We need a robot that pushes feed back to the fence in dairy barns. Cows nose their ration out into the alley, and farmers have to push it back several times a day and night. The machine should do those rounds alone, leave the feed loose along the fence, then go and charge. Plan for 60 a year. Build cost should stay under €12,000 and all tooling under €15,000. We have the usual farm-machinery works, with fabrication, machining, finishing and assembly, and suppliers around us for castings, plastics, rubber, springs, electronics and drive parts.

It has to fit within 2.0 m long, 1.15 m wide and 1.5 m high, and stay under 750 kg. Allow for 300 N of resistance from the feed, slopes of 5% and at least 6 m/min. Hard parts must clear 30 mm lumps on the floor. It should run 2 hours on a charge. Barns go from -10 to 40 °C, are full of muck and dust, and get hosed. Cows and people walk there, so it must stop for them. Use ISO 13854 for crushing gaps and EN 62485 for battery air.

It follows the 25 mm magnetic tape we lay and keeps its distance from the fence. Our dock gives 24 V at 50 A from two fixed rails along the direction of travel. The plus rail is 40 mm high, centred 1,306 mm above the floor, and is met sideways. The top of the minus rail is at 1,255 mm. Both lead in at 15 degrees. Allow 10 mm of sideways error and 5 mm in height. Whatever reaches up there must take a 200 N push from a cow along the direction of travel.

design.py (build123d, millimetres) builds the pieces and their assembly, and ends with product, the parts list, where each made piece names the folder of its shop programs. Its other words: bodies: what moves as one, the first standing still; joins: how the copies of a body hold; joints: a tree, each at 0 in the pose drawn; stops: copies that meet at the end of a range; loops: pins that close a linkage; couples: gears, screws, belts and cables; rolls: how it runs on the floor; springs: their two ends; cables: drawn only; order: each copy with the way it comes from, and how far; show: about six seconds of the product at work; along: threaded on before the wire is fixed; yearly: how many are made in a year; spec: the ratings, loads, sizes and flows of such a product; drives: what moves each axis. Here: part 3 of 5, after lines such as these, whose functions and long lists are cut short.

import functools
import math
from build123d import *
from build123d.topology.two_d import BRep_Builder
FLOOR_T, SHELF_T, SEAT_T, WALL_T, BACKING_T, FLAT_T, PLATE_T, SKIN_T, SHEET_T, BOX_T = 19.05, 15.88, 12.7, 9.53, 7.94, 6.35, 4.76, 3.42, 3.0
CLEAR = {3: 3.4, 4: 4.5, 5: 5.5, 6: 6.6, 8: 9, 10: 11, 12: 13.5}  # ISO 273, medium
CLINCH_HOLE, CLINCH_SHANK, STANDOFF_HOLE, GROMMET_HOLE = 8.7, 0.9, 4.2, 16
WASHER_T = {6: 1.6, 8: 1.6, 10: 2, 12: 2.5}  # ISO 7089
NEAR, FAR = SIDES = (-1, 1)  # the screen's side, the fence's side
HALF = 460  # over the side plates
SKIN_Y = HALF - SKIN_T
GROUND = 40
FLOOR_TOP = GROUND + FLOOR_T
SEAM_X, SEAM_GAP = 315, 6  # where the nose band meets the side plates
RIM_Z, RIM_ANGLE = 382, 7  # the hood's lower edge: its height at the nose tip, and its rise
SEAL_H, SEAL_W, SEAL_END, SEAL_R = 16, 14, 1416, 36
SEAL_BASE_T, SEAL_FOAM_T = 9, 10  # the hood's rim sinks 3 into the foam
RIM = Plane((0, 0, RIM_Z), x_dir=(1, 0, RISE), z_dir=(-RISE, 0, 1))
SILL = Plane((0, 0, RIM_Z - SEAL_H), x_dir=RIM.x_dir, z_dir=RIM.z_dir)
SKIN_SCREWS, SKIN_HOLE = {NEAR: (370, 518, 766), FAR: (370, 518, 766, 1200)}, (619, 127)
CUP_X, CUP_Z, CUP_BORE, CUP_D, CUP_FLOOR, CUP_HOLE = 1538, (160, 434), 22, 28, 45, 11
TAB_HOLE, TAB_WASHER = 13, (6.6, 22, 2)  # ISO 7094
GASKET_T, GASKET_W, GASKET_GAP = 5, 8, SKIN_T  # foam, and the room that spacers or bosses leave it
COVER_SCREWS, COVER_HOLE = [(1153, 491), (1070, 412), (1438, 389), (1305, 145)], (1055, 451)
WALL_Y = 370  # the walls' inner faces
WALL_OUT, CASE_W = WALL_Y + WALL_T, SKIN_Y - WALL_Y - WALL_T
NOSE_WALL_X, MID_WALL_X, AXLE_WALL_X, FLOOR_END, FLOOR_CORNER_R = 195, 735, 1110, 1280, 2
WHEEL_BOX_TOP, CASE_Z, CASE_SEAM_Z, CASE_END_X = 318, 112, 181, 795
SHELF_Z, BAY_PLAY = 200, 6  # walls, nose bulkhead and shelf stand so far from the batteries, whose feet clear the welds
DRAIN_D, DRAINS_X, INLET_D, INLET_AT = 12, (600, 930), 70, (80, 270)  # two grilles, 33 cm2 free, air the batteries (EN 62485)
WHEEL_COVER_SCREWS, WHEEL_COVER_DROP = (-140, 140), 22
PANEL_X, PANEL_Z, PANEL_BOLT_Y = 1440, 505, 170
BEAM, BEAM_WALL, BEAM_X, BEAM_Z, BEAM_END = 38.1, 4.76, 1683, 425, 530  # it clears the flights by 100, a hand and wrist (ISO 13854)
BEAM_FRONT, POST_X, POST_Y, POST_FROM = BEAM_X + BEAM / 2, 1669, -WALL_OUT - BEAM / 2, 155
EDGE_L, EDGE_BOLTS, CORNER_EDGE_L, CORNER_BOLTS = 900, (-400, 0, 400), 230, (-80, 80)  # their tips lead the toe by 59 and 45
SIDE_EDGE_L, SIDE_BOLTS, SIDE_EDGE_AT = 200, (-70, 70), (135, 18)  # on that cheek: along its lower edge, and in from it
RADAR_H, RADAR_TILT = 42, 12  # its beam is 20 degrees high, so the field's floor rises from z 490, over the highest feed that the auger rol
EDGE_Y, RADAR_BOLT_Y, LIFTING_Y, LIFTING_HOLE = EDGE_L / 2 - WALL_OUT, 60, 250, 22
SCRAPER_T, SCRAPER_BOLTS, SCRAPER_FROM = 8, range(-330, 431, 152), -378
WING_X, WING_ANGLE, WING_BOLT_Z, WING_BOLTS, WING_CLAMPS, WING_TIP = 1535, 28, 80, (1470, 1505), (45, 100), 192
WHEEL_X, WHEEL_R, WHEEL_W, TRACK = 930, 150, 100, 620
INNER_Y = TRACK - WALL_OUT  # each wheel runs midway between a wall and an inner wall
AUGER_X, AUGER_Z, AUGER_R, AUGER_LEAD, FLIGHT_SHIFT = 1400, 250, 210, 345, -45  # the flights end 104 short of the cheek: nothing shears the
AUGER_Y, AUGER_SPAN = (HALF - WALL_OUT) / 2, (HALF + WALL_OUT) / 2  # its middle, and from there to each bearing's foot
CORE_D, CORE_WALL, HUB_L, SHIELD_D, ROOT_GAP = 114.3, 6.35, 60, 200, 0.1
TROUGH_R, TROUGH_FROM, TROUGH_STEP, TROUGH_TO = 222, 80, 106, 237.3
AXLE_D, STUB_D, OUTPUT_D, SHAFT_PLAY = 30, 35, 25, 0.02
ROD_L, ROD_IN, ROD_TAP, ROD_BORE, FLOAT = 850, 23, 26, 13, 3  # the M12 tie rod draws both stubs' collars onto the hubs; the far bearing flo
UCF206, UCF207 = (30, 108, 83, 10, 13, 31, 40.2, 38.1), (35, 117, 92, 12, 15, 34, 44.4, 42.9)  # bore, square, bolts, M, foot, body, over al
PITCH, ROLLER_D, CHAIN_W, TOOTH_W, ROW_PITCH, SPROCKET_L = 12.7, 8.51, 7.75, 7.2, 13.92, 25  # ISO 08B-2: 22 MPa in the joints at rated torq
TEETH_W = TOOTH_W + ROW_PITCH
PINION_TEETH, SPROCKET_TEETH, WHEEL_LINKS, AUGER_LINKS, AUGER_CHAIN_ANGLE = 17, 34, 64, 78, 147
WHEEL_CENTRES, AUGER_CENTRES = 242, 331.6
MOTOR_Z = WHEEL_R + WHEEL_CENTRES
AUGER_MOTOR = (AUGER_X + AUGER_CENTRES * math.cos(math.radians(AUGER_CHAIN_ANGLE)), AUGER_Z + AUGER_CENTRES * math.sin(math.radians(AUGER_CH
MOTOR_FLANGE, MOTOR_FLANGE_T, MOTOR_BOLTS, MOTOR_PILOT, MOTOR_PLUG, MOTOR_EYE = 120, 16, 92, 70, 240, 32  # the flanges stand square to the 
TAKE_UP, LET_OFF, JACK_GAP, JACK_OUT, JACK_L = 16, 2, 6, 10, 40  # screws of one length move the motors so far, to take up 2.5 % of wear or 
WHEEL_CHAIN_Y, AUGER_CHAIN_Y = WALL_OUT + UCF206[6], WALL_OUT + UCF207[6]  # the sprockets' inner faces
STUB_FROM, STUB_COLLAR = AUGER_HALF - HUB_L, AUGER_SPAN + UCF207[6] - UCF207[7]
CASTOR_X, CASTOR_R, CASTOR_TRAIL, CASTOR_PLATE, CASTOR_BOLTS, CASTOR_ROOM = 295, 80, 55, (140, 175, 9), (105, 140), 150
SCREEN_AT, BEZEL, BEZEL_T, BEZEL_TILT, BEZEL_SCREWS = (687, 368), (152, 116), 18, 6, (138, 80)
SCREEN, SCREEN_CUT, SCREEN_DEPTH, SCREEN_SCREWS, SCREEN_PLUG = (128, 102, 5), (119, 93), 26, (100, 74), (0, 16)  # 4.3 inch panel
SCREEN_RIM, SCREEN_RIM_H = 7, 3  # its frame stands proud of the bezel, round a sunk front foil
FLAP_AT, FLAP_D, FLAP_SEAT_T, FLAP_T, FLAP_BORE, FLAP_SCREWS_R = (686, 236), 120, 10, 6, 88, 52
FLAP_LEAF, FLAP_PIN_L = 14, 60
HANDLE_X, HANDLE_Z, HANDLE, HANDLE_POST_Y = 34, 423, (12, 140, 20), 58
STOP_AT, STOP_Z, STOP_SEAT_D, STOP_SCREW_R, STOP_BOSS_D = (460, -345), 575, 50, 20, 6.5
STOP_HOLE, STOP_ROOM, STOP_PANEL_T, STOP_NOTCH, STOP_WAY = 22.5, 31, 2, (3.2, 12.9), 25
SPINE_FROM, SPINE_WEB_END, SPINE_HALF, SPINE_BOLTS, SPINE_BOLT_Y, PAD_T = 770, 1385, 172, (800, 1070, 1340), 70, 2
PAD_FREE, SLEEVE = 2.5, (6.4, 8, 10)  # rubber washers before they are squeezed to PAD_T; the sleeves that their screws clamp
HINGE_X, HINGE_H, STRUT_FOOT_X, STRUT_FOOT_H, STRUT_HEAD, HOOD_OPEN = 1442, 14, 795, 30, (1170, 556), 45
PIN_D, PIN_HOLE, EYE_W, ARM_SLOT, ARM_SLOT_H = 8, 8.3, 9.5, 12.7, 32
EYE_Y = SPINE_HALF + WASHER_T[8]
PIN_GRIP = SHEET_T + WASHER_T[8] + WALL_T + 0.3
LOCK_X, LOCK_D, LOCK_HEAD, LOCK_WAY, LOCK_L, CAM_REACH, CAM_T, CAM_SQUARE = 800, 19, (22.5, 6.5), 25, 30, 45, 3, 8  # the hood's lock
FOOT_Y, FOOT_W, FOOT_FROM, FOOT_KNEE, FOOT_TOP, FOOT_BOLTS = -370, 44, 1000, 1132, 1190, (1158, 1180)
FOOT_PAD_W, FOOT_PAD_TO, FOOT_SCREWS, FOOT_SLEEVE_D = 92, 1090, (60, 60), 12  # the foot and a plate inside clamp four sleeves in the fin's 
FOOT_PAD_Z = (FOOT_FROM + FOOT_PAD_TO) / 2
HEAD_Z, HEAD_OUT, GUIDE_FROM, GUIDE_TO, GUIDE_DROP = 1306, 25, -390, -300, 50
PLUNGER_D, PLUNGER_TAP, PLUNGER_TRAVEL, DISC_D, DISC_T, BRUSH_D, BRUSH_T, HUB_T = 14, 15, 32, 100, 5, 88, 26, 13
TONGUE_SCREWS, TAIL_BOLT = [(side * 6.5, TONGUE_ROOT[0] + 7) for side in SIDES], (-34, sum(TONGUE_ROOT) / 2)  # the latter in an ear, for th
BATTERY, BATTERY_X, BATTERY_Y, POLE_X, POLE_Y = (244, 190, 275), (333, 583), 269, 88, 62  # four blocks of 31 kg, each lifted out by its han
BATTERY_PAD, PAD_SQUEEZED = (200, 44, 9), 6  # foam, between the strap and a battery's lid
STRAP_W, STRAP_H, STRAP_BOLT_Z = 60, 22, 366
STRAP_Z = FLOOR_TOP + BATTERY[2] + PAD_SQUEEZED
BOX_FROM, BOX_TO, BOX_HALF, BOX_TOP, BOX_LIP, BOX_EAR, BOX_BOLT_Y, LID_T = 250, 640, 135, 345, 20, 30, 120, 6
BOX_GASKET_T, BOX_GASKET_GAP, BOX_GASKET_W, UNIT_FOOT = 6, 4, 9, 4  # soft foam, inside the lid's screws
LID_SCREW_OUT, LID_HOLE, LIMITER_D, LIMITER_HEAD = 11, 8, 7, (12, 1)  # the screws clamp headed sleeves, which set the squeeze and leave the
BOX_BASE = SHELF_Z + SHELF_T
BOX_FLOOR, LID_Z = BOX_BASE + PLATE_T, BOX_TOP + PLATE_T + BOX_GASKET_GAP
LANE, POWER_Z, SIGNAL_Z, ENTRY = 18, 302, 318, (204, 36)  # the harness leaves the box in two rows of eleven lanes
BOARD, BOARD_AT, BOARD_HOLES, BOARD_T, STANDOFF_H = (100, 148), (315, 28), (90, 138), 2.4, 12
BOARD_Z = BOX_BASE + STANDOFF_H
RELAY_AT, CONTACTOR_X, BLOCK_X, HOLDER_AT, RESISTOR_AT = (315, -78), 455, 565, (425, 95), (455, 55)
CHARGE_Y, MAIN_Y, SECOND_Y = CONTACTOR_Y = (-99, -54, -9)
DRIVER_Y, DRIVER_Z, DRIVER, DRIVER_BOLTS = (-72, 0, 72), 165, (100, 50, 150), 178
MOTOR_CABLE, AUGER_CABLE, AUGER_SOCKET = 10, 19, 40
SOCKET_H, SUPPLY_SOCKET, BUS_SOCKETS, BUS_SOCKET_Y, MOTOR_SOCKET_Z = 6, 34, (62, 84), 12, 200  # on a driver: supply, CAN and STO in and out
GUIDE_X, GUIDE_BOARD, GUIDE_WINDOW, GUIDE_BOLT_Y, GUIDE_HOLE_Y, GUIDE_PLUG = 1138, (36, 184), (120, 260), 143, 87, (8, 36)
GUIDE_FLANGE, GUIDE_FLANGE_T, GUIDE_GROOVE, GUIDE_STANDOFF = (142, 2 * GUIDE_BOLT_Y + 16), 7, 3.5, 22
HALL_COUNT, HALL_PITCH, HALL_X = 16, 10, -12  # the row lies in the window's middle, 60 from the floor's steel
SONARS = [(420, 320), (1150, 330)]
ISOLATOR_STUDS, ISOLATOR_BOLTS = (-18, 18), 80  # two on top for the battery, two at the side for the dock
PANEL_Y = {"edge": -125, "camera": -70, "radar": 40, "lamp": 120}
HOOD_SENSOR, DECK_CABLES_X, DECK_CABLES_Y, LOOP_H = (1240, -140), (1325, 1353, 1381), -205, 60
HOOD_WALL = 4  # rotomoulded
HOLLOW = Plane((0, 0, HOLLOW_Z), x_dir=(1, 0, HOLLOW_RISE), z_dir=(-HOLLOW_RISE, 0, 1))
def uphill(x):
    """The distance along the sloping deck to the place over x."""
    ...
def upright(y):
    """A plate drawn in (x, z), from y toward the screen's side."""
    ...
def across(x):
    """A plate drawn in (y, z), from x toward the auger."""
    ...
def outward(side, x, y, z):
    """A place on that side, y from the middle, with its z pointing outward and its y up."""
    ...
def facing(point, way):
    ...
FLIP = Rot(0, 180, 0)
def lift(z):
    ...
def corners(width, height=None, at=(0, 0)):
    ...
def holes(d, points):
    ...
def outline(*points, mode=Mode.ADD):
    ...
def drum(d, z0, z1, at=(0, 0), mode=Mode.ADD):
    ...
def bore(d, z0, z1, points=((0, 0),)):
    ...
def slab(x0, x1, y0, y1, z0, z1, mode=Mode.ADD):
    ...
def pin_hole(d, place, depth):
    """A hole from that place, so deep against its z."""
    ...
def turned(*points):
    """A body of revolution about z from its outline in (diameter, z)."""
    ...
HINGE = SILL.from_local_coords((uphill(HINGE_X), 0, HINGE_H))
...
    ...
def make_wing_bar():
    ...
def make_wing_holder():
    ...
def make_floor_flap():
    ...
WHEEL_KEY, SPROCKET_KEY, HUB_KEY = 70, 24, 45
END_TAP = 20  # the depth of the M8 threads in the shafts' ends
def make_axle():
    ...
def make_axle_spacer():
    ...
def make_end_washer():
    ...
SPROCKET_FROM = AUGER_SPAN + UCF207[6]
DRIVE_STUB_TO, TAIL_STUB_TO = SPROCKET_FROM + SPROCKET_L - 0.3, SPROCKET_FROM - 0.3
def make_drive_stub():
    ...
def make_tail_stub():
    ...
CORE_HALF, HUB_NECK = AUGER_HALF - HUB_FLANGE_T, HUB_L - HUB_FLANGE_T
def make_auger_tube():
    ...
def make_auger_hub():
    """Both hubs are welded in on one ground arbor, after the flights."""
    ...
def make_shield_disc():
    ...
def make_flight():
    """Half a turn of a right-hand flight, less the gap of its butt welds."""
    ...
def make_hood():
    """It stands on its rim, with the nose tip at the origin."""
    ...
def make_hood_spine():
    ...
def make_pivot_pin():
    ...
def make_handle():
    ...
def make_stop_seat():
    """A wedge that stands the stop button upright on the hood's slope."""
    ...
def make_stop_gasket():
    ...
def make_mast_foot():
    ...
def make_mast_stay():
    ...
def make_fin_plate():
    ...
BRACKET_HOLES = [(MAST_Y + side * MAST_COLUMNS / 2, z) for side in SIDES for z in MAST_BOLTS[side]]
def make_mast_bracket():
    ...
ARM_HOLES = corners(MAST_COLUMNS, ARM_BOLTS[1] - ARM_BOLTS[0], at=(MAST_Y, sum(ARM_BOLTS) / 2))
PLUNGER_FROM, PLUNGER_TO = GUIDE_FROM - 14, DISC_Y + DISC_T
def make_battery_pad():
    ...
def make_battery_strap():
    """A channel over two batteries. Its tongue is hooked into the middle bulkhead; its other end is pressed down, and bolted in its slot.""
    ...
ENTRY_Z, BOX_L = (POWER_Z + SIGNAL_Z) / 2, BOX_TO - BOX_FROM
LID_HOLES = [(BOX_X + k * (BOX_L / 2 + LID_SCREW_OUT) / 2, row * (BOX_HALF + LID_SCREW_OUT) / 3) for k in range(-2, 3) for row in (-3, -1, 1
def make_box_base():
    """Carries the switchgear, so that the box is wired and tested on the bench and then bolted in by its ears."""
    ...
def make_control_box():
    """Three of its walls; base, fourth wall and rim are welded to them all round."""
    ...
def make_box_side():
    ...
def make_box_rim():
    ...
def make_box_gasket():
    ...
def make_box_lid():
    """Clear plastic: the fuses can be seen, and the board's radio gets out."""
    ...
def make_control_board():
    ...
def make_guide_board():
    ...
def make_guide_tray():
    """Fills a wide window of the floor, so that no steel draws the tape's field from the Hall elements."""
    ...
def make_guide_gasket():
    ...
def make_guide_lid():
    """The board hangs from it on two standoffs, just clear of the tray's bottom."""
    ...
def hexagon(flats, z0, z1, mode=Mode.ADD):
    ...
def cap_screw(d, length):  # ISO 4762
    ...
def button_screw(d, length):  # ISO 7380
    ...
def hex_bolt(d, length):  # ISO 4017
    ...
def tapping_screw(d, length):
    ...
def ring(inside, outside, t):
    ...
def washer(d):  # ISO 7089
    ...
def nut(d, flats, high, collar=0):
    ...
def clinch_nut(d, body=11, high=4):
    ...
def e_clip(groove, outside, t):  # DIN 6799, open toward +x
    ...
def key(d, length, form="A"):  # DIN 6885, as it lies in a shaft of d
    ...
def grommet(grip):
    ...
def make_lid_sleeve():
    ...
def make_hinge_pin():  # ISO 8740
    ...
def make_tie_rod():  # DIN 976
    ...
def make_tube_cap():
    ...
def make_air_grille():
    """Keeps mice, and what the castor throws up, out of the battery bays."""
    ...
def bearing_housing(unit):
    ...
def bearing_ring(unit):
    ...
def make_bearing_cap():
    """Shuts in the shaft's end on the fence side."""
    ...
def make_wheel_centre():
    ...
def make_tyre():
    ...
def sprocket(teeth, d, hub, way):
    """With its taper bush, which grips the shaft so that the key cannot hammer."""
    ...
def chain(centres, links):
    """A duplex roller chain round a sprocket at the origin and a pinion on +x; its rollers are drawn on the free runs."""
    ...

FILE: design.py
TRAVEL_MOTOR, AUGER_MOTOR_SIZE = (100, 330, 26), (110, 410, AUGER_SOCKET)  # the motor's square, the length behind the flange, the socket


@functools.cache
def gearmotor(size):
    square, length, socket = size
    with BuildPart() as case:
        with BuildSketch():
            RectangleRounded(MOTOR_FLANGE, MOTOR_FLANGE, 10)
            holes(10, corners(MOTOR_BOLTS))
        extrude(amount=-MOTOR_FLANGE_T)
        turned((0, 8), (MOTOR_PILOT - 2, 8), (MOTOR_PILOT, 7), (MOTOR_PILOT, -MOTOR_FLANGE_T), (112, -MOTOR_FLANGE_T), (112, -130), (0, -130))  # planetary gearbox
        with BuildSketch(Plane.XY.offset(-130)):  # motor
            Rectangle(square, square)
            chamfer(vertices(), 14)
        extrude(amount=130 + 55 - length)
        turned((0, 55 - length), (square - 8, 55 - length), (square - 8, 6 - length), (square - 20, -length), (0, -length))  # brake and encoder
        with Locations(facing((0, -square / 2 - 7, -MOTOR_PLUG), (0, 1, 0))):
            Cylinder(socket / 2, 18)
        slab(-8, 8, 0, MOTOR_FLANGE / 2, 38 - length, 50 - length)  # the brake's release lever
        slab(-8, 8, MOTOR_FLANGE / 2 - 4, MOTOR_FLANGE / 2, -length, 50 - length)
        bore(40.1, -20, 8)
        pin_hole(8, facing((0, MOTOR_FLANGE / 2, -MOTOR_FLANGE_T / 2), (0, 1, 0)), MOTOR_EYE)  # the thread for a lifting eye
    return case.part


@functools.cache
def motor_output(chain_y):
    end = chain_y + TEETH_W - WALL_Y - 0.3
    shoulder, d = end + 0.3 - SPROCKET_L, OUTPUT_D - SHAFT_PLAY
    with BuildPart() as shaft:
        turned((0, -20), (40, -20), (40, 12), (34, 15), (34, shoulder), (d, shoulder), (d, end - 1), (d - 2, end), (8, end), (8, end - END_TAP), (0, end - END_TAP))
        add(lift(end - SPROCKET_L / 2) * key(OUTPUT_D, SPROCKET_KEY - 2, "B"))
    return shaft.part


CASTOR_RACE = SHELF_Z - CASTOR_PLATE[2] - 10


def make_castor_plate():
    with BuildPart() as plate:
        with BuildSketch(Plane.XY.offset(SHELF_Z)):
            RectangleRounded(*CASTOR_PLATE[:2], 10)
            holes(CLEAR[12], corners(*CASTOR_BOLTS))
        extrude(amount=-CASTOR_PLATE[2])
        drum(96, CASTOR_RACE, SHELF_Z - 1)
        turned((0, CASTOR_RACE), (30, CASTOR_RACE), (30, CASTOR_RACE - 12.1), (44, CASTOR_RACE - 12.1), (44, CASTOR_RACE - 16), (0, CASTOR_RACE - 16))
    return plate.part


def make_castor_fork():
    with BuildPart() as fork:
        with BuildSketch(Plane.XZ):
            outline((36, CASTOR_RACE), (-36, CASTOR_RACE), (-CASTOR_TRAIL - 22, CASTOR_R), (-CASTOR_TRAIL + 21, CASTOR_R - 7))
            with Locations((-CASTOR_TRAIL, CASTOR_R)):
                Circle(22.2)
        extrude(amount=34, both=True)
        slab(-100, 100, -27, 27, 0, CASTOR_RACE - 12, Mode.SUBTRACT)
        drum(100, CASTOR_RACE - 12, CASTOR_RACE)
        bore(30.1, CASTOR_RACE - 12, CASTOR_RACE)
        with Locations(facing((-CASTOR_TRAIL, 0, CASTOR_R), (0, 1, 0))):
            Cylinder(10, 80)
    return fork.part


def make_castor_wheel():
    with BuildPart() as wheel:
        side = [(20.1, 26.8), (50, 26.8), (54, 12), (116, 12), (120, 25), (2 * CASTOR_R - 8, 25), (2 * CASTOR_R, 19)]
        turned(*side, *((d, -z) for d, z in side[::-1]))
    return wheel.part


STRUT_PISTON = 42 + STRUT_TRAVEL - STRUT_STROKE


def strut_eye(z):
    with BuildSketch(Plane.XZ) as eye:
        with Locations((0, z)):
            Circle(9)
    extrude(eye.sketch, amount=EYE_W / 2, both=True)
    pin_hole(PIN_D + 0.1, facing((0, EYE_W, z), (0, 1, 0)), 2 * EYE_W)


def make_strut_tube():
    top = STRUT_PISTON + STRUT_STROKE
    with BuildPart() as tube:
        turned((0, 6), (8, 6), (8, 20), (16, 20), (18, 22), (18, top + 30), (8.1, top + 30), (8.1, top), (15.1, top), (15.1, 30), (0, 30))
        strut_eye(0)
    return tube.part


def make_strut_rod():
    with BuildPart() as rod:
        turned((0, STRUT_PISTON - 12), (15, STRUT_PISTON - 12), (15, STRUT_PISTON), (8, STRUT_PISTON), (8, STRUT_L - 6), (0, STRUT_L - 6))
        strut_eye(STRUT_L)
    return rod.part


def make_lock_housing():
    with BuildPart() as housing:
        turned((12.1, -LOCK_L), (LOCK_D, -LOCK_L), (LOCK_D, 0), (LOCK_HEAD[0], 0), (LOCK_HEAD[0], LOCK_HEAD[1] - 0.5), (LOCK_HEAD[0] - 1, LOCK_HEAD[1]), (16.1, LOCK_HEAD[1]), (16.1, 0), (12.1, 0))
    return housing.part

def make_lock_barrel():
    with BuildPart() as barrel:
        turned((0, -LOCK_L), (12, -LOCK_L), (12, 0), (16, 0), (16, LOCK_HEAD[1]), (0, LOCK_HEAD[1]))
        slab(-CAM_SQUARE / 2, CAM_SQUARE / 2, -CAM_SQUARE / 2, CAM_SQUARE / 2, 0.2 - LOCK_L - CAM_T, -LOCK_L)
        slab(-4, 4, -1, 1, -12, LOCK_HEAD[1], Mode.SUBTRACT)  # the keyhole
        bore(5, -LOCK_L - CAM_T, 10 - LOCK_L)
    return barrel.part


def make_lock_cam():
    with BuildPart() as cam:
        with BuildSketch():
            with Locations(((10 - CAM_REACH) / 2, 0)):
                RectangleRounded(CAM_REACH + 10, 18, 6)
            Rectangle(CAM_SQUARE + 0.05, CAM_SQUARE + 0.05, mode=Mode.SUBTRACT)
        extrude(amount=-CAM_T)
        with BuildSketch(Plane.YZ.offset(-CAM_REACH)):  # ramps, which draw the hood down on its seal
            for side in SIDES:
                outline((side * 2, 0), (side * 9, 0), (side * 9, 0.5 - CAM_T))
        extrude(amount=CAM_REACH - 20, mode=Mode.SUBTRACT)
    return cam.part


def seal_strips(z0, z1):
    """A layer of the hood's seal, the longest strip first."""
    with BuildPart() as seal:
        for inset, seam, mode in ((0, 5, Mode.ADD), (SEAL_W, 10, Mode.SUBTRACT)):
            with BuildSketch(Plane.XY.offset(z0)) as plan:
                add(nose_plan(4 + inset, SEAM_X + seam, HALF - 2 - inset, SEAL_END - inset))
                fillet(plan.vertices().group_by(Axis.X)[-1], SEAL_R - inset)
            extrude(amount=z1 - z0, mode=mode)
        with Locations(*[(uphill(SEAL_END), side * (SPINE_HALF - SHEET_T / 2), SEAL_H) for side in SIDES]):
            Box(3 * SEAL_W, SHEET_T + 1, 2 * (SEAL_H - 3), mode=Mode.SUBTRACT)  # slit for the hinge arms
    return seal.solids().sort_by(SortBy.VOLUME, reverse=True)


def make_seal_base():
    return seal_strips(0, SEAL_BASE_T)[0]


def make_hood_seal():
    return seal_strips(SEAL_BASE_T, SEAL_BASE_T + SEAL_FOAM_T)[0]


def make_hinge_seal():
    return seal_strips(SEAL_BASE_T, SEAL_BASE_T + SEAL_FOAM_T)[1]


# ---- Bought electrics
def make_battery():
    length, width, high = BATTERY
    with BuildPart() as battery:
        with BuildSketch():
            RectangleRounded(length - 4, width - 4, 8)
        extrude(amount=high - 25)
        with BuildSketch(Plane.XY.offset(high - 25)):
            RectangleRounded(length, width, 10)
        extrude(amount=25)
        with BuildSketch(Plane.XY.offset(high)):  # the handle: a bar over a well in the lid
            RectangleRounded(120, 80, 10)
        extrude(amount=-36, mode=Mode.SUBTRACT)
        slab(-60, 60, -11, 11, high - 10, high)
        bore(8, high - 18, high, [(side * POLE_X, POLE_Y) for side in SIDES])
    return battery.part


LUG_L, LUG_H, FUSE_FROM = 35, 5.5, 14


def make_cable_lug():
    with BuildPart() as part:
        with BuildSketch():
            with Locations((6, 0)):
                SlotCenterToCenter(12, 16)
            holes(8.4, [(0, 0)])
        extrude(amount=2)
        with Locations(facing((LUG_L - 11, 0, LUG_H + 0.2), (1, 0, 0))):
            Cylinder(LUG_H, 22)
    return part.part


LINK_L = BATTERY_X[1] - BATTERY_X[0] - 2 * POLE_X


def make_battery_link():
    with BuildPart() as link:
        with BuildSketch():
            SlotCenterToCenter(LINK_L, 18)
            holes(8.4, [(side * LINK_L / 2, 0) for side in SIDES])
        extrude(amount=2)
        slab(13 - LINK_L / 2, LINK_L / 2 - 13, -10, 10, 0, 5)
    return link.part


def make_pole_cap():
    with BuildPart() as cap:
        turned((0, 0), (24, 0), (24, 6), (18, 9), (0, 9))
        hexagon(12.96, 0, 6, Mode.SUBTRACT)
    return cap.part


def make_main_fuse():
    with BuildPart() as fuse:
        slab(-10, FUSE_FROM, -10, 10, 0, 2)
        slab(FUSE_FROM, LUG_L, -12, 12, 0, 52)
        bore(8.4, 0, 2)
    return fuse.part


def make_isolator():
    with BuildPart() as switch:
        with BuildSketch():
            RectangleRounded(ISOLATOR_BOLTS + 16, 40, 8)
            holes(CLEAR[5], [(side * ISOLATOR_BOLTS / 2, 0) for side in SIDES])
        extrude(amount=5)
        with BuildSketch():
            RectangleRounded(62, 62, 6)
        extrude(amount=48)
        with Locations(*[Rot(0, 0, turn) * facing((x, 34, 32), (0, 1, 0)) for turn in (0, -90) for x in ISOLATOR_STUDS]):
            Cylinder(5, 8)
        bore(16.1, 30, 48)
    return switch.part


def make_isolator_knob():
    with BuildPart() as knob:
        turned((0, 30), (16, 30), (16, 48), (52, 48), (50, 54), (0, 54))
        slab(-6, 6, -24, 24, 54, 72)
    return knob.part


def footed_unit(length, width, high):
    slab(-length / 2, length / 2, -width / 2, width / 2, 0, high)
    slab(-54, 54, -8, 8, 0, UNIT_FOOT)
    bore(CLEAR[4], 0, UNIT_FOOT, [(side * 48, 0) for side in SIDES])


STUD_X, STUD_TOP, RELAY_H, BLOCK_H, HOLDER_H, RESISTOR_H = 22, 50, 48, 40, 24, 16


def make_contactor():
    with BuildPart() as contactor:
        footed_unit(80, 40, STUD_TOP - 10)
        for side in SIDES:
            drum(12, STUD_TOP - 10, STUD_TOP, (side * STUD_X, 0))
    return contactor.part


def make_safety_relay():
    with BuildPart() as relay:
        footed_unit(80, 56, RELAY_H)
        slab(-18, 18, -29, 29, RELAY_H - 6, RELAY_H, Mode.SUBTRACT)
    return relay.part


def small_unit(width, high):
    with BuildPart() as part:
        slab(-14, 14, -width / 2, width / 2, 0, high)
        slab(-28, 28, -6, 6, 0, UNIT_FOOT)
        bore(CLEAR[4], 0, UNIT_FOOT, [(side * 22, 0) for side in SIDES])
    return part.part


def make_logic_fuse():
    return small_unit(44, HOLDER_H)


def make_precharge_resistor():
    return small_unit(16, RESISTOR_H)


def make_fuse_block():
    with BuildPart() as block:
        slab(-25, 25, -110, 110, 0, BLOCK_H)
        for x, y in UNIT_SCREWS[-2:]:
            slab(0, 1.2 * (x - BLOCK_X), y - 8, y + 8, 0, UNIT_FOOT)
            bore(CLEAR[4], 0, UNIT_FOOT, [(x - BLOCK_X, y)])
    return block.part


def motor_driver(supply, socket):
    deep, wide, high = DRIVER
    with BuildPart() as driver:
        slab(-wide / 2, wide / 2, -high / 2, high / 2, 0, deep)
        slab(-wide / 2, wide / 2, -DRIVER_BOLTS / 2 - 7, DRIVER_BOLTS / 2 + 7, 0, 3)
        bore(CLEAR[5], 0, 3, [(0, side * DRIVER_BOLTS / 2) for side in SIDES])
        with Locations(*[(wide / 2, -10, z) for z in range(14, deep - 5, 12)]):  # cooling ribs
            Box(16, high - 30, 7, mode=Mode.SUBTRACT)
        for d, x, z in ((supply, 0, SUPPLY_SOCKET), *((12, side * BUS_SOCKET_Y, z) for side in SIDES for z in BUS_SOCKETS)):  # keyed sockets
            with Locations(facing((x, high / 2, z), (0, 1, 0))):
                Cylinder(d / 2, 2 * SOCKET_H)
        drum(socket, deep, deep + SOCKET_H, (0, MOTOR_SOCKET_Z - DRIVER_Z))
    return driver.part


def make_motor_driver():
    return motor_driver(20, 23)


def make_auger_driver():
    return motor_driver(28, AUGER_SOCKET)


POWER_LANES, SIGNAL_D = {-5: 5, -4: 9, -3: 8, -2: 8, -1: 8, 0: 12, 4: 9, 5: 8}, 5


def make_cable_entry():
    with BuildPart() as entry:
        for more, z0, z1 in ((16, 0, 4), (-0.2, -BOX_T, 0), (2, -BOX_T - 2, -BOX_T)):
            with BuildSketch(Plane.XY.offset(z0)):
                RectangleRounded(ENTRY[0] + more, ENTRY[1] + more, 6 + more / 2)
            extrude(amount=z1 - z0)
        bore(SIGNAL_D + 0.4, -5, 5, [(k * LANE, SIGNAL_Z - ENTRY_Z) for k in range(-5, 6)])
        for k, d in POWER_LANES.items():
            bore(d + 0.4, -5, 5, [(k * LANE, POWER_Z - ENTRY_Z)])
    return entry.part


def make_touch_screen():
    with BuildPart() as screen:
        with BuildSketch():
            RectangleRounded(*SCREEN[:2], 3)
        extrude(amount=SCREEN[2] + SCREEN_RIM_H)
        chamfer(screen.faces().sort_by(Axis.Z)[-1].edges(), 2)
        with BuildSketch(Plane.XY.offset(SCREEN[2])):
            RectangleRounded(*(size - 2 * SCREEN_RIM for size in SCREEN[:2]), 2)
        extrude(amount=SCREEN_RIM_H, mode=Mode.SUBTRACT)
        slab(0.5 - SCREEN_CUT[0] / 2, SCREEN_CUT[0] / 2 - 0.5, 0.5 - SCREEN_CUT[1] / 2, SCREEN_CUT[1] / 2 - 0.5, -SCREEN_DEPTH, 0)
        slab(-48, 48, -28, 30, SCREEN[2] - 2, SCREEN[2], Mode.SUBTRACT)
        bore(4, -SCREEN_DEPTH, 9 - SCREEN_DEPTH, corners(*SCREEN_SCREWS))
    return screen.part


def make_screen_glass():
    with BuildPart() as glass:
        slab(-48, 48, -28, 30, SCREEN[2] - 2, SCREEN[2] - 0.6)
    return glass.part


BARREL_L, BARREL_PLUG = 50, 10  # each ends in an M12 socket


def make_sonar():
    with BuildPart() as sonar:
        turned((0, -BARREL_L), (12, -BARREL_L), (12, BARREL_PLUG - BARREL_L), (30, BARREL_PLUG - BARREL_L), (30, 0), (38, 0), (38, 4), (35, 6), (26, 6), (25, 4), (0, 4))
    return sonar.part


def make_camera():
    with BuildPart() as camera:
        turned((0, -BARREL_L), (12, -BARREL_L), (12, BARREL_PLUG - BARREL_L), (30, BARREL_PLUG - BARREL_L), (30, 0), (38, 0), (38, 22), (32, 22), (16, 14), (0, 16))
    return camera.part


def make_signal_lamp():
    with BuildPart() as lamp:
        drum(50, 0, 38)
        fillet(lamp.edges().sort_by(Axis.Z)[-1], 20)
        drum(30, BARREL_PLUG - BARREL_L, 0)
        drum(12, -BARREL_L, 0)
    return lamp.part


HOOD_SENSOR_SPAN = (-22, 78)


def make_hood_sensor():
    with BuildPart() as sensor:
        drum(18, *HOOD_SENSOR_SPAN)
    return sensor.part


def safety_edge(length, bolts):
    with BuildPart() as edge:
        with BuildSketch(Plane.YZ):
            outline((-15, 0), (15, 0), (15, 32), (-15, 32))
            with Locations((0, 32)):
                Circle(15)
        extrude(amount=length / 2, both=True)
        bore(CLEAR[5], 0, 3, [(x, 0) for x in bolts])
        bore(10, 3, 48, [(x, 0) for x in bolts])
    return edge.part


RADAR_EYE = lift(RADAR_H) * Rot(0, -RADAR_TILT, 0)  # it looks ahead over the feed, at whoever stands in the alley


def make_safety_radar():
    with BuildPart() as radar:
        with BuildSketch(Plane(RADAR_EYE * across(-17))):
            RectangleRounded(96, 62, 10)
        extrude(amount=34)
        slab(-9, 9, -30, 30, 0, 18)
        slab(-12, 12, -RADAR_BOLT_Y - 10, RADAR_BOLT_Y + 10, 0, 3)
        with Locations(RADAR_EYE * across(-17)):
            Cylinder(6, 2 * BARREL_PLUG)
        bore(CLEAR[5], 0, 3, [(0, side * RADAR_BOLT_Y) for side in SIDES])
    return radar.part


STOP_D, STOP_COLLAR, STOP_STEM, STOP_DEPTH = 50, 15, 11, 48  # a one-piece switch: behind its thread come the contacts and an M12 socket


def make_stop_housing():
    with BuildPart() as housing:
        turned((0, -STOP_DEPTH), (12, -STOP_DEPTH), (12, BARREL_PLUG - STOP_DEPTH), (18, BARREL_PLUG - STOP_DEPTH), (18, -STOP_STEM), (22, -STOP_STEM), (22, 0),
               (STOP_D, 0), (STOP_D, STOP_COLLAR), (16.2, STOP_COLLAR), (16.2, 4), (0, 4))
        slab(0, STOP_NOTCH[1] - 0.3, 0.2 - STOP_NOTCH[0] / 2, STOP_NOTCH[0] / 2 - 0.2, 0.3 - STOP_PANEL_T, 0)
    return housing.part


def make_ring_nut():
    with BuildPart() as ring:
        turned((22, 0), (27, 0), (27, 5), (22, 5))
        with Locations((0, 0, 5)), PolarLocations(12.5, 4):  # notches for its tubular key
            Box(5, 3, 4, mode=Mode.SUBTRACT)
    return ring.part


def make_stop_button():
    with BuildPart() as button:
        turned((0, 4), (16, 4), (16, STOP_COLLAR + 4), (38, STOP_COLLAR + 4), (40, STOP_COLLAR + 13), (36, STOP_COLLAR + 18), (0, STOP_COLLAR + 21))
    return button.part


def make_stop_guard():
    with BuildPart() as guard:
        turned((STOP_D - 4, STOP_COLLAR), (STOP_D, STOP_COLLAR), (STOP_D - 1, STOP_COLLAR + 24), (STOP_D - 5, STOP_COLLAR + 28), (STOP_D - 8, STOP_COLLAR + 27), (STOP_D - 5, STOP_COLLAR + 23))
    return guard.part


def make_carbon_brush():
    with BuildPart() as brush:
        turned((0, -12), (8, -12), (8, 0), (BRUSH_D, 0), (BRUSH_D, BRUSH_T - 3), (BRUSH_D - 6, BRUSH_T), (0, BRUSH_T))
    return brush.part


# ---- Where the pieces stand
HOME = Location()
WHEEL = {side: outward(side, WHEEL_X, 0, WHEEL_R) for side in SIDES}
AUGER = {side: Pos(0, AUGER_Y) * outward(side, AUGER_X, 0, AUGER_Z) for side in SIDES}
MOTORS = [outward(side, x, WALL_Y, z) * Rot(0, 0, -side * RIM_ANGLE) for side, x, z in ((NEAR, WHEEL_X, MOTOR_Z), (FAR, WHEEL_X, MOTOR_Z), (NEAR, *AUGER_MOTOR))]
JACK = MOTORS[2] * Plane((MOTOR_FLANGE / 2 + JACK_GAP, 0, -JACK_OUT), x_dir=(0, -1, 0), z_dir=(1, 0, 0)).location
WHEEL_BEARINGS = [place for side in SIDES for place in (WHEEL[side] * lift(INNER_Y) * FLIP, WHEEL[side] * lift(WALL_OUT))]
WHEEL_COVERS = [Pos(WHEEL_COVER_X, side * INNER_Y, WHEEL_BOX_TOP) * Rot(0, 0, 90 - 90 * side) for side in SIDES]
AUGER_BEARINGS = [AUGER[side] * lift(AUGER_SPAN) for side in SIDES]
SPROCKETS = [*(WHEEL[side] * lift(WHEEL_CHAIN_Y) for side in SIDES), AUGER[NEAR] * lift(SPROCKET_FROM)]
PINIONS = [motor * lift(y - WALL_Y) for motor, y in zip(MOTORS, (WHEEL_CHAIN_Y, WHEEL_CHAIN_Y, AUGER_CHAIN_Y))]
SHAFT_ENDS = [*(place * lift(SPROCKET_L) for place in SPROCKETS), *(place * lift(TEETH_W) for place in PINIONS)]
MOTOR_BOLT_PLACES = [motor * Pos(*p, WALL_T) for motor in MOTORS for p in corners(MOTOR_BOLTS)]
CASTOR_BOLT_PLACES = [Pos(*p, SHELF_Z - CASTOR_PLATE[2]) * FLIP for p in corners(*CASTOR_BOLTS, at=(CASTOR_X, 0))]
BEZEL_PLACE, FLAP_PLACE = (upright(-HALF) * Pos(at) for at in (SCREEN_AT, FLAP_AT))
SCREEN_PLACE = BEZEL_PLACE * SCREEN_FACE * lift(-SCREEN[2])
ISOLATOR_PLACE = upright(-WALL_OUT) * Pos(FLAP_AT)
PANEL = across(PANEL_X + FLAT_T) * Pos(0, PANEL_Z)
SONAR_PLACES = [outward(FAR, x, HALF, z) for x, z in SONARS]
CAMERA_PLACE, LAMP_PLACE = (PANEL * Pos(PANEL_Y[name], 0, SHEET_T) for name in ("camera", "lamp"))
HOOD_SENSOR_PLACE = SILL.location * Pos(uphill(HOOD_SENSOR[0]), HOOD_SENSOR[1])
DECK_GROMMETS = [SILL.location * Pos(uphill(x), DECK_CABLES_Y) for x in DECK_CABLES_X]
POST = Pos(POST_X, POST_Y, POST_FROM + CORNER_EDGE_L / 2)
EDGE_PLACE, CORNER_PLACE = across(BEAM_FRONT) * Pos(EDGE_Y, BEAM_Z), POST * across(BEAM / 2) * Rot(0, 0, 90)
SIDE_PLACE = upright(HALF) * SIDE_EDGE * Rot(180, 0, 0)
EDGES = ((EDGE_PLACE, EDGE_BOLTS), (CORNER_PLACE, CORNER_BOLTS), (SIDE_PLACE, SIDE_BOLTS))
RADAR_PLACE = Pos(BEAM_X, AUGER_Y, BEAM_Z + BEAM / 2)
LIFTING_FEET = [SILL.location * across(uphill(NOSE_WALL_X) - WALL_T / 2), lift(BEAM_Z + BEAM / 2) * across(BEAM_X - WALL_T / 2)]
DRIVERS = [across(MID_WALL_X + WALL_T) * Pos(y, DRIVER_Z) for y in DRIVER_Y]
GUIDE_LID = Pos(GUIDE_X, 0, FLOOR_TOP + GUIDE_FLANGE_T)
GUIDE_BOARD_TOP = GUIDE_LID * Pos(-HALL_X, 0, SHEET_T - GUIDE_STANDOFF)
BATTERY_TOP = FLOOR_TOP + BATTERY[2]
BATTERIES = [Pos(x, side * BATTERY_Y, FLOOR_TOP) * Rot(0, 0, 90 + 90 * side) for side in SIDES for x in BATTERY_X]
POLES = [Pos(x + end * POLE_X, side * (BATTERY_Y - POLE_Y), BATTERY_TOP) for side in SIDES for x in BATTERY_X for end in SIDES]
FUSE_PLACE, BATTERY_LUGS = POLES[3] * Rot(0, 0, 90), [POLES[n] * Rot(0, 0, turn) for n, turn in ((0, 120), (4, -120), (7, -90))]
STRUTS = [Pos(STRUT_FOOT.X, side * (EYE_Y + EYE_W / 2), STRUT_FOOT.Z) * Rot(0, 90 - STRUT_ANGLE, 0) for side in SIDES]
PIVOTS = [outward(side, x, SPINE_HALF, z) for x, z in ((HINGE.X, HINGE.Z), (STRUT_FOOT.X, STRUT_FOOT.Z), STRUT_HEAD) for side in SIDES]
SPINE_SCREWS = [HOLLOW.location * Pos(p) for p in SPINE_HOLES]
INSIDE_HOOD = [place * lift(-HOOD_WALL) * FLIP for place in (*(foot.location for foot in HANDLE_FEET), *STOP_SCREWS)]
STOP_PLACE, LOCK = Pos(*STOP_AT, STOP_Z), SPINE.location * Pos(LOCK_X, 0)
MAST_JOINTS = [*((BRACKET_X, 2 * FLAT_T, y, z) for y, z in BRACKET_HOLES), *((MAST_X, FLAT_T + PLATE_T, y, z) for y, z in ARM_HOLES)]  # the face under the head, the grip, y, z
PLUNGER_LUG = HEAD * lift(PLUNGER_FROM) * FLIP
TONGUE_LUG = HEAD * Plane((TAIL_BOLT[0], -GUIDE_DROP, TAIL_BOLT[1]), x_dir=(0, 0, 1), z_dir=(0, 1, 0)).location
SLEEVE_TOP = CLINCH_SHANK - SHEET_T - PAD_T - HOOD_WALL + SLEEVE[2]  # it stands on the clinch nut's shank

if __name__ == "__main__":
    inner_wall, axle_bulkhead, hinge_lug, strut_lug, lifting_lug = make_inner_wall(), make_axle_bulkhead(), make_hinge_lug(), make_strut_lug(), make_lifting_lug()
    tab, cup, case_end, wheel_cover, cover_spacer, tube_cap, grille = make_tab(), make_cup(), make_case_end(), make_wheel_cover(), make_cover_spacer(), make_tube_cap(), make_air_grille()
    axle, spacer, end_washer, hub, flight, tyre, wheel_centre = make_axle(), make_axle_spacer(), make_end_washer(), make_auger_hub(), make_flight(), make_tyre(), make_wheel_centre()
    battery, battery_pad, strap, link, pole_cap, cable_lug = make_battery(), make_battery_pad(), make_battery_strap(), make_battery_link(), make_pole_cap(), make_cable_lug()
    driver, contactor, sonar, strut_tube, strut_rod, pivot_pin = make_motor_driver(), make_contactor(), make_sonar(), make_strut_tube(), make_strut_rod(), make_pivot_pin()
    lid_sleeve = make_lid_sleeve()
    assembly = Compound(children=[
        lift(GROUND) * make_floor(),  # Floor-1
        upright(-WALL_Y) * make_near_wall(),  # Near wall-1
        upright(WALL_OUT) * make_far_wall(),  # Far wall-1
        AUGER_BEARINGS[0] * lift(-SEAT_T) * make_bearing_seat(),  # Bearing seat-1
        upright(HALF) * make_auger_hanger(),  # Auger hanger-1
        *[upright(y) * inner_wall for y in (-INNER_Y, INNER_Y + WALL_T)],  # Inner wall
        *[place * wheel_cover for place in WHEEL_COVERS],  # Wheel cover
        *[place * facing((x, -SHEET_T, -WHEEL_COVER_DROP), (0, -1, 0)) * hex_bolt(6, 12) for place in WHEEL_COVERS for x in WHEEL_COVER_SCREWS],  # Wheel cover bolt
        across(NOSE_WALL_X) * make_nose_bulkhead(),  # Nose bulkhead-1
        *[across(NOSE_WALL_X) * Pos(side * INLET_AT[0], INLET_AT[1]) * FLIP * grille for side in SIDES],  # Air grille
        across(MID_WALL_X) * make_middle_bulkhead(),  # Middle bulkhead-1
        *[across(AXLE_WALL_X) * Pos(side * TRACK / 2, 0) * axle_bulkhead for side in SIDES],  # Axle bulkhead
        lift(FLOOR_TOP) * make_castor_well(),  # Castor well-1
        lift(SHELF_Z) * make_shelf(),  # Shelf-1
        SILL.location * lift(-PLATE_T) * make_deck(),  # Deck-1
        outward(NEAR, AUGER_X, 0, AUGER_Z) * Rot(0, 0, TROUGH_FROM) * make_trough(),  # Trough-1
        outward(NEAR, BEAM_X, 0, BEAM_Z) * make_guard_beam(),  # Guard beam-1
        POST * make_guard_post(),  # Guard post-1
        *[place * tube_cap for place in (outward(FAR, BEAM_X, BEAM_END, BEAM_Z), POST * lift(CORNER_EDGE_L / 2))],  # Tube cap
        *[foot * Pos(side * LIFTING_Y, 0) * lifting_lug for foot in LIFTING_FEET for side in SIDES],  # Lifting lug
        JACK * make_jack_lug(),  # Jack lug-1
        LOCK * Rot(90, 0, 0) * make_lock_keeper(),  # Lock keeper-1
        across(PANEL_X) * make_front_plate(),  # Front plate-1
        upright(-WALL_OUT) * make_case_brow(),  # Case brow-1
        upright(-WALL_OUT) * make_near_case_floor(),  # Near case floor-1
        *[across(CASE_END_X) * Pos(side * (WALL_OUT + CASE_W / 2), 0) * case_end for side in SIDES],  # Case end
        *[SILL.location * outward(side, uphill(HINGE_X), EYE_Y, 0) * hinge_lug for side in SIDES],  # Hinge lug
        *[SILL.location * outward(side, uphill(STRUT_FOOT_X), SPINE_HALF - SHEET_T, 0) * strut_lug for side in SIDES],  # Strut lug
        upright(-SKIN_Y) * make_near_side_plate(),  # Near side plate-1
        upright(-SKIN_Y) * make_toe_plate(),  # Toe plate-1
        upright(HALF) * make_far_side_plate(),  # Far side plate-1
        HOME * make_nose_band(),  # Nose band-1
        *[place * tab for place in TAB_PLACES],  # Tab
        *[place * lift(PLATE_T) * ring(*TAB_WASHER) for place in TAB_PLACES],  # Tab washer
        *[place * lift(PLATE_T + TAB_WASHER[2]) * button_screw(6, 16) for place in TAB_PLACES],  # Tab screw
        *[outward(NEAR, CUP_X, WALL_OUT, z) * cup for z in CUP_Z],  # Cup
        *[outward(NEAR, CUP_X, WALL_OUT + CUP_FLOOR, z) * washer(8) for z in CUP_Z],  # Cup washer
        *[outward(NEAR, CUP_X, WALL_OUT + CUP_FLOOR + WASHER_T[8], z) * cap_screw(8, 55) for z in CUP_Z],  # Cup screw
        *[outward(side, x, HALF, GROUND + FLOOR_T / 2) * button_screw(6, 16) for side in SIDES for x in SKIN_SCREWS[side]],  # Side screw
        upright(GASKET_T - HALF - GASKET_GAP) * make_cover_gasket(),  # Cover gasket-1
        upright(-HALF - GASKET_GAP) * make_drive_cover(),  # Drive cover-1
        *[outward(NEAR, x, HALF, z) * cover_spacer for x, z in COVER_SCREWS],  # Cover spacer
        *[outward(NEAR, x, HALF + GASKET_GAP + SHEET_T, z) * button_screw(6, 16) for x, z in COVER_SCREWS],  # Cover screw
        *[outward(NEAR, x, SKIN_Y, z) * FLIP * clinch_nut(6) for x, z in COVER_SCREWS],  # Cover nut
        BEZEL_PLACE * make_screen_bezel(),  # Screen bezel-1
        SCREEN_PLACE * make_touch_screen(),  # Touch screen-1
        SCREEN_PLACE * make_screen_glass(),  # Screen glass-1
        *[SCREEN_PLACE * Pos(*p, -SCREEN_DEPTH - 3) * FLIP * button_screw(4, 10) for p in corners(*SCREEN_SCREWS)],  # Screen screw
        *[BEZEL_PLACE * Pos(*p, -SKIN_T) * FLIP * tapping_screw(3.5, 13) for p in corners(*BEZEL_SCREWS)],  # Bezel screw
        FLAP_PLACE * make_flap_seat(),  # Flap seat-1
        FLAP_PLACE * make_round_flap(),  # Round flap-1
        FLAP_PLACE * FLAP_PIN.location * lift(-FLAP_PIN_L / 2) * make_hinge_pin(),  # Flap pin-1
        *[FLAP_PLACE * Pos(*p, -SKIN_T) * FLIP * tapping_screw(3.5, 11) for p in FLAP_SCREWS],  # Seat screw
        across(FLOOR_END) * make_scraper(),  # Scraper-1
        across(FLOOR_END + SCRAPER_T) * Pos(0, GROUND + FLOOR_T / 2) * make_scraper_bar(),  # Scraper bar-1
        *[across(FLOOR_END + SCRAPER_T + SHEET_T) * Pos(y, GROUND + FLOOR_T / 2) * button_screw(6, 25) for y in SCRAPER_BOLTS],  # Scraper screw
        Pos(WING_X, -WALL_OUT, WING_BOLT_Z) * make_wing_holder(),  # Wing holder-1
        WING.location * lift(-SCRAPER_T) * make_floor_flap(),  # Floor flap-1
        WING.location * Pos(0, WING_BOLT_Z, -SCRAPER_T - SHEET_T) * make_wing_bar(),  # Wing bar-1
        *[WING.location * Pos(s, WING_BOLT_Z, -SCRAPER_T - SHEET_T) * FLIP * button_screw(6, 20) for s in WING_CLAMPS],  # Wing screw

        *[outward(NEAR, x, WALL_OUT + FLAT_T, WING_BOLT_Z) * hex_bolt(8, 16) for x in WING_BOLTS],  # Holder bolt
        Pos(CASTOR_X, 0) * make_castor_plate(),  # Castor plate-1
        Pos(CASTOR_X, 0) * make_castor_fork(),  # Castor fork-1
        outward(NEAR, CASTOR_X - CASTOR_TRAIL, 0, CASTOR_R) * make_castor_wheel(),  # Castor wheel-1
        *[place * washer(12) for place in CASTOR_BOLT_PLACES],  # Castor washer
        *[place * lift(WASHER_T[12]) * hex_bolt(12, 25) for place in CASTOR_BOLT_PLACES],  # Castor bolt
        *[WHEEL[side] * lift(TRACK / 2) * tyre for side in SIDES],  # Tyre
        *[WHEEL[side] * lift(TRACK / 2) * wheel_centre for side in SIDES],  # Wheel centre
        *[WHEEL[side] * axle for side in SIDES],  # Axle
        *[WHEEL[side] * lift(TRACK / 2) * key(AXLE_D, WHEEL_KEY) for side in SIDES],  # Wheel key
        *[WHEEL[side] * lift((TRACK + WHEEL_W) / 2) * spacer for side in SIDES],  # Axle spacer
        *[place * bearing_housing(UCF206) for place in WHEEL_BEARINGS],  # Wheel bearing
        *[place * bearing_ring(UCF206) for place in WHEEL_BEARINGS],  # Wheel bearing ring
        *[place * Pos(*p, UCF206[4]) * hex_bolt(10, 25) for place in WHEEL_BEARINGS for p in corners(UCF206[2])],  # Wheel bearing bolt
        AUGER[FAR] * make_auger_tube(),  # Auger tube-1
        *[AUGER[side] * lift(STUB_FROM) * hub for side in SIDES],  # Auger hub
        AUGER[NEAR] * lift(CORE_HALF) * make_shield_disc(),  # Shield disc-1
        *[AUGER[FAR] * lift(FLIGHT_SHIFT + (k - 2) * AUGER_LEAD / 2) * Rot(0, 0, 180 * (k + start)) * flight for start in (0, 1) for k in range(4)],  # Flight
        AUGER[NEAR] * make_drive_stub(),  # Drive stub-1
        AUGER[FAR] * make_tail_stub(),  # Tail stub-1
        AUGER[NEAR] * lift(STUB_FROM + ROD_IN) * make_tie_rod(),  # Tie rod-1
        AUGER[FAR] * lift(TAIL_STUB_TO) * washer(12),  # Rod washer-1
        AUGER[FAR] * lift(TAIL_STUB_TO + WASHER_T[12]) * nut(12, 18, 10.8, 3.6),  # Rod nut-1
        AUGER_BEARINGS[1] * make_bearing_cap(),  # Bearing cap-1
        *[AUGER[side] * lift(STUB_FROM + HUB_L / 2) * key(STUB_D, HUB_KEY) for side in SIDES],  # Hub key
        *[place * bearing_housing(UCF207) for place in AUGER_BEARINGS],  # Auger bearing
        *[place * bearing_ring(UCF207) for place in AUGER_BEARINGS],  # Auger bearing ring
        *[place * Pos(*p, UCF207[4]) * hex_bolt(12, 30) for place in AUGER_BEARINGS for p in corners(UCF207[2])],  # Auger bearing bolt
        *[place * gearmotor(TRAVEL_MOTOR) for place in MOTORS[:2]],  # Travel motor
        *[place * motor_output(WHEEL_CHAIN_Y) for place in MOTORS[:2]],  # Travel output
        MOTORS[2] * gearmotor(AUGER_MOTOR_SIZE),  # Auger motor-1
        MOTORS[2] * motor_output(AUGER_CHAIN_Y),  # Auger output-1
        *[place * washer(10) for place in MOTOR_BOLT_PLACES],  # Motor washer
        *[place * lift(WASHER_T[10]) * hex_bolt(10, 25) for place in MOTOR_BOLT_PLACES],  # Motor bolt
        *[SILL.location * Pos(p) * hex_bolt(8, JACK_L) for p in JACK_SCREWS],  # Pull screw
        JACK * lift(JACK_L - JACK_GAP) * hex_bolt(8, JACK_L),  # Jack screw-1
        JACK * lift(WALL_T) * nut(8, 13, 4),  # Jack nut-1
        *[place * sprocket(SPROCKET_TEETH, AXLE_D, 70, 1) for place in SPROCKETS],  # Sprocket
        *[place * lift(SPROCKET_L / 2) * key(AXLE_D, SPROCKET_KEY, "B") for place in SPROCKETS],  # Sprocket key
        *[place * sprocket(PINION_TEETH, OUTPUT_D, 50, -1) for place in PINIONS],  # Pinion
        *[place * end_washer for place in SHAFT_ENDS],  # End washer
        *[place * lift(PLATE_T) * button_screw(8, 20) for place in SHAFT_ENDS],  # End screw
        *[place * lift(TEETH_W / 2) * Rot(0, 0, 90) * chain(WHEEL_CENTRES, WHEEL_LINKS) for place in SPROCKETS[:2]],  # Wheel chain
        SPROCKETS[2] * lift(TEETH_W / 2) * Rot(0, 0, AUGER_CHAIN_ANGLE) * chain(AUGER_CENTRES, AUGER_LINKS),  # Auger chain-1
        *[place * battery for place in BATTERIES],  # Battery
        *[Pos((NOSE_WALL_X + WALL_T + MID_WALL_X) / 2, side * BATTERY_Y, STRAP_Z) * strap for side in SIDES],  # Battery strap
        *[Pos(x, side * BATTERY_Y, STRAP_Z - BATTERY_PAD[2]) * battery_pad for side in SIDES for x in BATTERY_X],  # Battery pad
        *[across(NOSE_WALL_X + WALL_T + SHEET_T) * Pos(side * BATTERY_Y, STRAP_BOLT_Z) * hex_bolt(8, 12) for side in SIDES],  # Strap bolt
        FUSE_PLACE * make_main_fuse(),  # Main fuse-1
        *[POLES[n] * Pos(LINK_L / 2, 0) * link for n in (1, 5)],  # Battery link
        *[place * cable_lug for place in (*BATTERY_LUGS, PLUNGER_LUG, TONGUE_LUG)],  # Cable lug
        *[place * lift(2) * hex_bolt(8, 12) for place in (*POLES, PLUNGER_LUG)],  # Pole screw
        *[place * lift(2) * pole_cap for place in POLES],  # Pole cap
        ISOLATOR_PLACE * make_isolator(),  # Isolator-1
        ISOLATOR_PLACE * make_isolator_knob(),  # Isolator knob-1
        *[outward(NEAR, x, WALL_OUT + 5, z) * cap_screw(5, 12) for x, z in ISOLATOR_SCREWS],  # Isolator screw
        lift(BOX_BASE) * make_box_base(),  # Box base-1
        HOME * make_control_box(),  # Control box-1
        upright(BOX_HALF) * make_box_side(),  # Box side-1
        lift(BOX_TOP) * make_box_rim(),  # Box rim-1
        *[Pos(*p, BOX_FLOOR) * button_screw(6, 16) for p in BOX_BOLTS],  # Box screw
        lift(BOX_TOP + PLATE_T) * make_box_gasket(),  # Box gasket-1
        lift(LID_Z) * make_box_lid(),  # Box lid-1
        *[Pos(*p, LID_Z + LID_T) * lid_sleeve for p in LID_HOLES],  # Lid sleeve
        *[Pos(*p, LID_Z + LID_T + LIMITER_HEAD[1]) * button_screw(4, 16) for p in LID_HOLES],  # Lid screw
        across(BOX_TO) * Pos(0, ENTRY_Z) * make_cable_entry(),  # Cable entry-1
        *[Pos(*p, BOX_BASE) * ring(3, STANDOFF_HOLE, STANDOFF_H) for p in corners(*BOARD_HOLES, at=BOARD_AT)],  # Standoff
        Pos(*BOARD_AT, BOARD_Z) * make_control_board(),  # Control board-1
        *[Pos(*p, BOARD_Z + BOARD_T) * button_screw(3, 6) for p in corners(*BOARD_HOLES, at=BOARD_AT)],  # Board screw
        Pos(*RELAY_AT, BOX_FLOOR) * make_safety_relay(),  # Safety relay-1
        *[Pos(CONTACTOR_X, y, BOX_FLOOR) * contactor for y in CONTACTOR_Y],  # Contactor
        Pos(*HOLDER_AT, BOX_FLOOR) * make_logic_fuse(),  # Logic fuse-1
        Pos(*RESISTOR_AT, BOX_FLOOR) * make_precharge_resistor(),  # Precharge resistor-1
        Pos(BLOCK_X, 0, BOX_FLOOR) * make_fuse_block(),  # Fuse block-1
        *[Pos(*p, BOX_FLOOR + UNIT_FOOT) * cap_screw(4, 8) for p in UNIT_SCREWS],  # Unit screw
        *[place * driver for place in DRIVERS[::2]],  # Motor driver
        DRIVERS[1] * make_auger_driver(),  # Auger driver-1
        *[place * Pos(0, side * DRIVER_BOLTS / 2, 3) * cap_screw(5, 12) for place in DRIVERS for side in SIDES],  # Driver screw
        Pos(GUIDE_X, 0, GROUND) * make_guide_tray(),  # Guide tray-1
        GUIDE_LID * lift(-GUIDE_GROOVE) * make_guide_gasket(),  # Guide gasket-1
        *[GUIDE_BOARD_TOP * Pos(0, side * GUIDE_HOLE_Y, GUIDE_STANDOFF) * FLIP * ring(3, STANDOFF_HOLE, GUIDE_STANDOFF) for side in SIDES],  # Guide standoff
        GUIDE_BOARD_TOP * lift(-BOARD_T) * make_guide_board(),  # Guide board-1
        *[GUIDE_BOARD_TOP * Pos(0, side * GUIDE_HOLE_Y, -BOARD_T) * FLIP * button_screw(3, 6) for side in SIDES],  # Guide board screw
        GUIDE_LID * make_guide_lid(),  # Guide lid-1
        *[GUIDE_LID * Pos(0, side * GUIDE_BOLT_Y, SHEET_T) * cap_screw(5, 20) for side in SIDES],  # Guide screw
        PANEL * make_sensor_panel(),  # Sensor panel-1
        *[PANEL * Pos(side * PANEL_BOLT_Y, 0, SHEET_T) * button_screw(6, 10) for side in SIDES],  # Panel screw
        *[place * sonar for place in SONAR_PLACES],  # Sonar
        CAMERA_PLACE * make_camera(),  # Camera-1
        LAMP_PLACE * make_signal_lamp(),  # Signal lamp-1
        *[place * lift(-t) * FLIP * nut(30, 36, 5) for place, t in zip((*SONAR_PLACES, CAMERA_PLACE, LAMP_PLACE), (SKIN_T, SKIN_T, SHEET_T, SHEET_T))],  # Sensor nut
        EDGE_PLACE * safety_edge(EDGE_L, EDGE_BOLTS),  # Safety edge-1
        CORNER_PLACE * safety_edge(CORNER_EDGE_L, CORNER_BOLTS),  # Corner edge-1
        SIDE_PLACE * safety_edge(SIDE_EDGE_L, SIDE_BOLTS),  # Side edge-1
        *[place * Pos(x, 0, 3) * cap_screw(5, 12) for place, bolts in EDGES for x in bolts],  # Edge screw
        RADAR_PLACE * make_safety_radar(),  # Safety radar-1
        *[RADAR_PLACE * Pos(0, side * RADAR_BOLT_Y, 3) * cap_screw(5, 12) for side in SIDES],  # Radar screw
        HOOD_SENSOR_PLACE * make_hood_sensor(),  # Hood sensor-1
        HOOD_SENSOR_PLACE * nut(18, 24, 4),  # Hood sensor nut-1
        *[outward(side, x, WALL_OUT, z) * grommet(WALL_T) for side in SIDES for x, z in WALL_GROMMETS[side]],  # Wall grommet
        *[place * grommet(PLATE_T) for place in DECK_GROMMETS],  # Deck grommet
        *[place * lift(SHEET_T) * grommet(SHEET_T) for place in (*(PANEL * Pos(PANEL_Y[name], 0) for name in ("edge", "radar")), GUIDE_LID * Pos(-HALL_X, 0) * Pos(GUIDE_PLUG))],  # Sheet grommet
        *[place * grommet(HOOD_WALL) for place in FIN_GROMMETS],  # Fin grommet
        SILL.location * make_seal_base(),  # Seal base-1
        SILL.location * make_hood_seal(),  # Hood seal-1
        SILL.location * make_hinge_seal(),  # Hinge seal-1
        RIM.location * make_hood(),  # Hood-1
        SPINE.location * make_hood_spine(),  # Hood spine-1
        *[SPINE.location * Pos(*p, -SHEET_T) * FLIP * clinch_nut(6) for p in SPINE_HOLES],  # Spine nut
        *[place * lift(z) * ring(SLEEVE[1], 18, PAD_FREE) for z in (-HOOD_WALL - PAD_T, 0) for place in SPINE_SCREWS],  # Hood pad
        *[place * lift(SLEEVE_TOP - SLEEVE[2]) * ring(*SLEEVE) for place in SPINE_SCREWS],  # Spine sleeve
        *[place * lift(SLEEVE_TOP) * ring(6.4, 18, WASHER_T[6]) for place in SPINE_SCREWS],  # Spine washer
        *[place * lift(SLEEVE_TOP + WASHER_T[6]) * button_screw(6, 20) for place in SPINE_SCREWS],  # Spine screw
        LOCK * make_lock_housing(),  # Lock housing-1
        LOCK * make_lock_barrel(),  # Lock barrel-1
        LOCK * lift(-SHEET_T) * FLIP * nut(LOCK_D, 22, 4),  # Lock nut-1
        LOCK * lift(-LOCK_L) * make_lock_cam(),  # Lock cam-1
        LOCK * lift(-LOCK_L - CAM_T) * FLIP * ring(5.3, 15, 1.2),  # Cam washer-1
        LOCK * lift(-LOCK_L - CAM_T - 1.2) * FLIP * button_screw(5, 12),  # Cam screw-1
        LOCK * ring(23, 36, PAD_FREE),  # Lock pad-1
        *[place * lift(-SHEET_T) * FLIP * pivot_pin for place in PIVOTS],  # Pivot pin
        *[place * washer(8) for place in PIVOTS],  # Pivot washer
        *[place * lift(PIN_GRIP - SHEET_T) * Rot(0, 0, -90) * e_clip(6, 12, 0.7) for place in PIVOTS],  # Pivot clip
        *[place * strut_tube for place in STRUTS],  # Strut tube
        *[place * strut_rod for place in STRUTS],  # Strut rod
        Pos(HANDLE_X, 0, HANDLE_Z) * make_handle(),  # Handle-1
        *[place * lift(PAD_T - PAD_FREE) * ring(4.3, 12, PAD_FREE) for place in (*INSIDE_HOOD, *(foot.location for foot in HANDLE_FEET))],  # Small pad
        *[place * lift(PAD_T) * washer(4) for place in INSIDE_HOOD],  # Small washer
        *[place * lift(PAD_T + 0.8) * tapping_screw(4.2, 19) for place in INSIDE_HOOD[:2]],  # Handle screw
        STOP_SPOT.location * make_stop_gasket(),  # Stop gasket-1
        STOP_PLACE * make_stop_seat(),  # Stop seat-1
        *[place * lift(PAD_T + 0.8) * tapping_screw(3.5, 16) for place in INSIDE_HOOD[2:]],  # Stop screw
        STOP_PLACE * make_stop_housing(),  # Stop housing-1
        STOP_PLACE * make_stop_button(),  # Stop button-1
        STOP_PLACE * make_stop_guard(),  # Stop guard-1
        STOP_PLACE * lift(-STOP_PANEL_T) * FLIP * make_ring_nut(),  # Stop nut-1
        HOME * make_mast_stay(),  # Mast stay-1
        fin_back(FOOT_Y, FOOT_PAD_Z) * lift(-HOOD_WALL - BACKING_T) * make_fin_plate(),  # Fin plate-1
        Pos(FOOT_X, FOOT_Y, FOOT_KNEE) * make_mast_foot(),  # Mast foot-1
        *[place * lift(-HOOD_WALL) * ring(6.4, FOOT_SLEEVE_D, HOOD_WALL) for place in FOOT_SCREW_PLACES],  # Foot sleeve
        *[place * lift(FLAT_T) * button_screw(6, 20) for place in FOOT_SCREW_PLACES],  # Foot screw
        *[across(FOOT_X) * Pos(FOOT_Y, z) * FLIP * hex_bolt(8, 25) for z in FOOT_BOLTS],  # Foot bolt
        *[across(MAST_X) * Pos(FOOT_Y, z) * nut(8, 13, 6.8, 2.4) for z in FOOT_BOLTS],  # Foot nut
        across(BRACKET_X) * make_mast_bracket(),  # Mast bracket-1
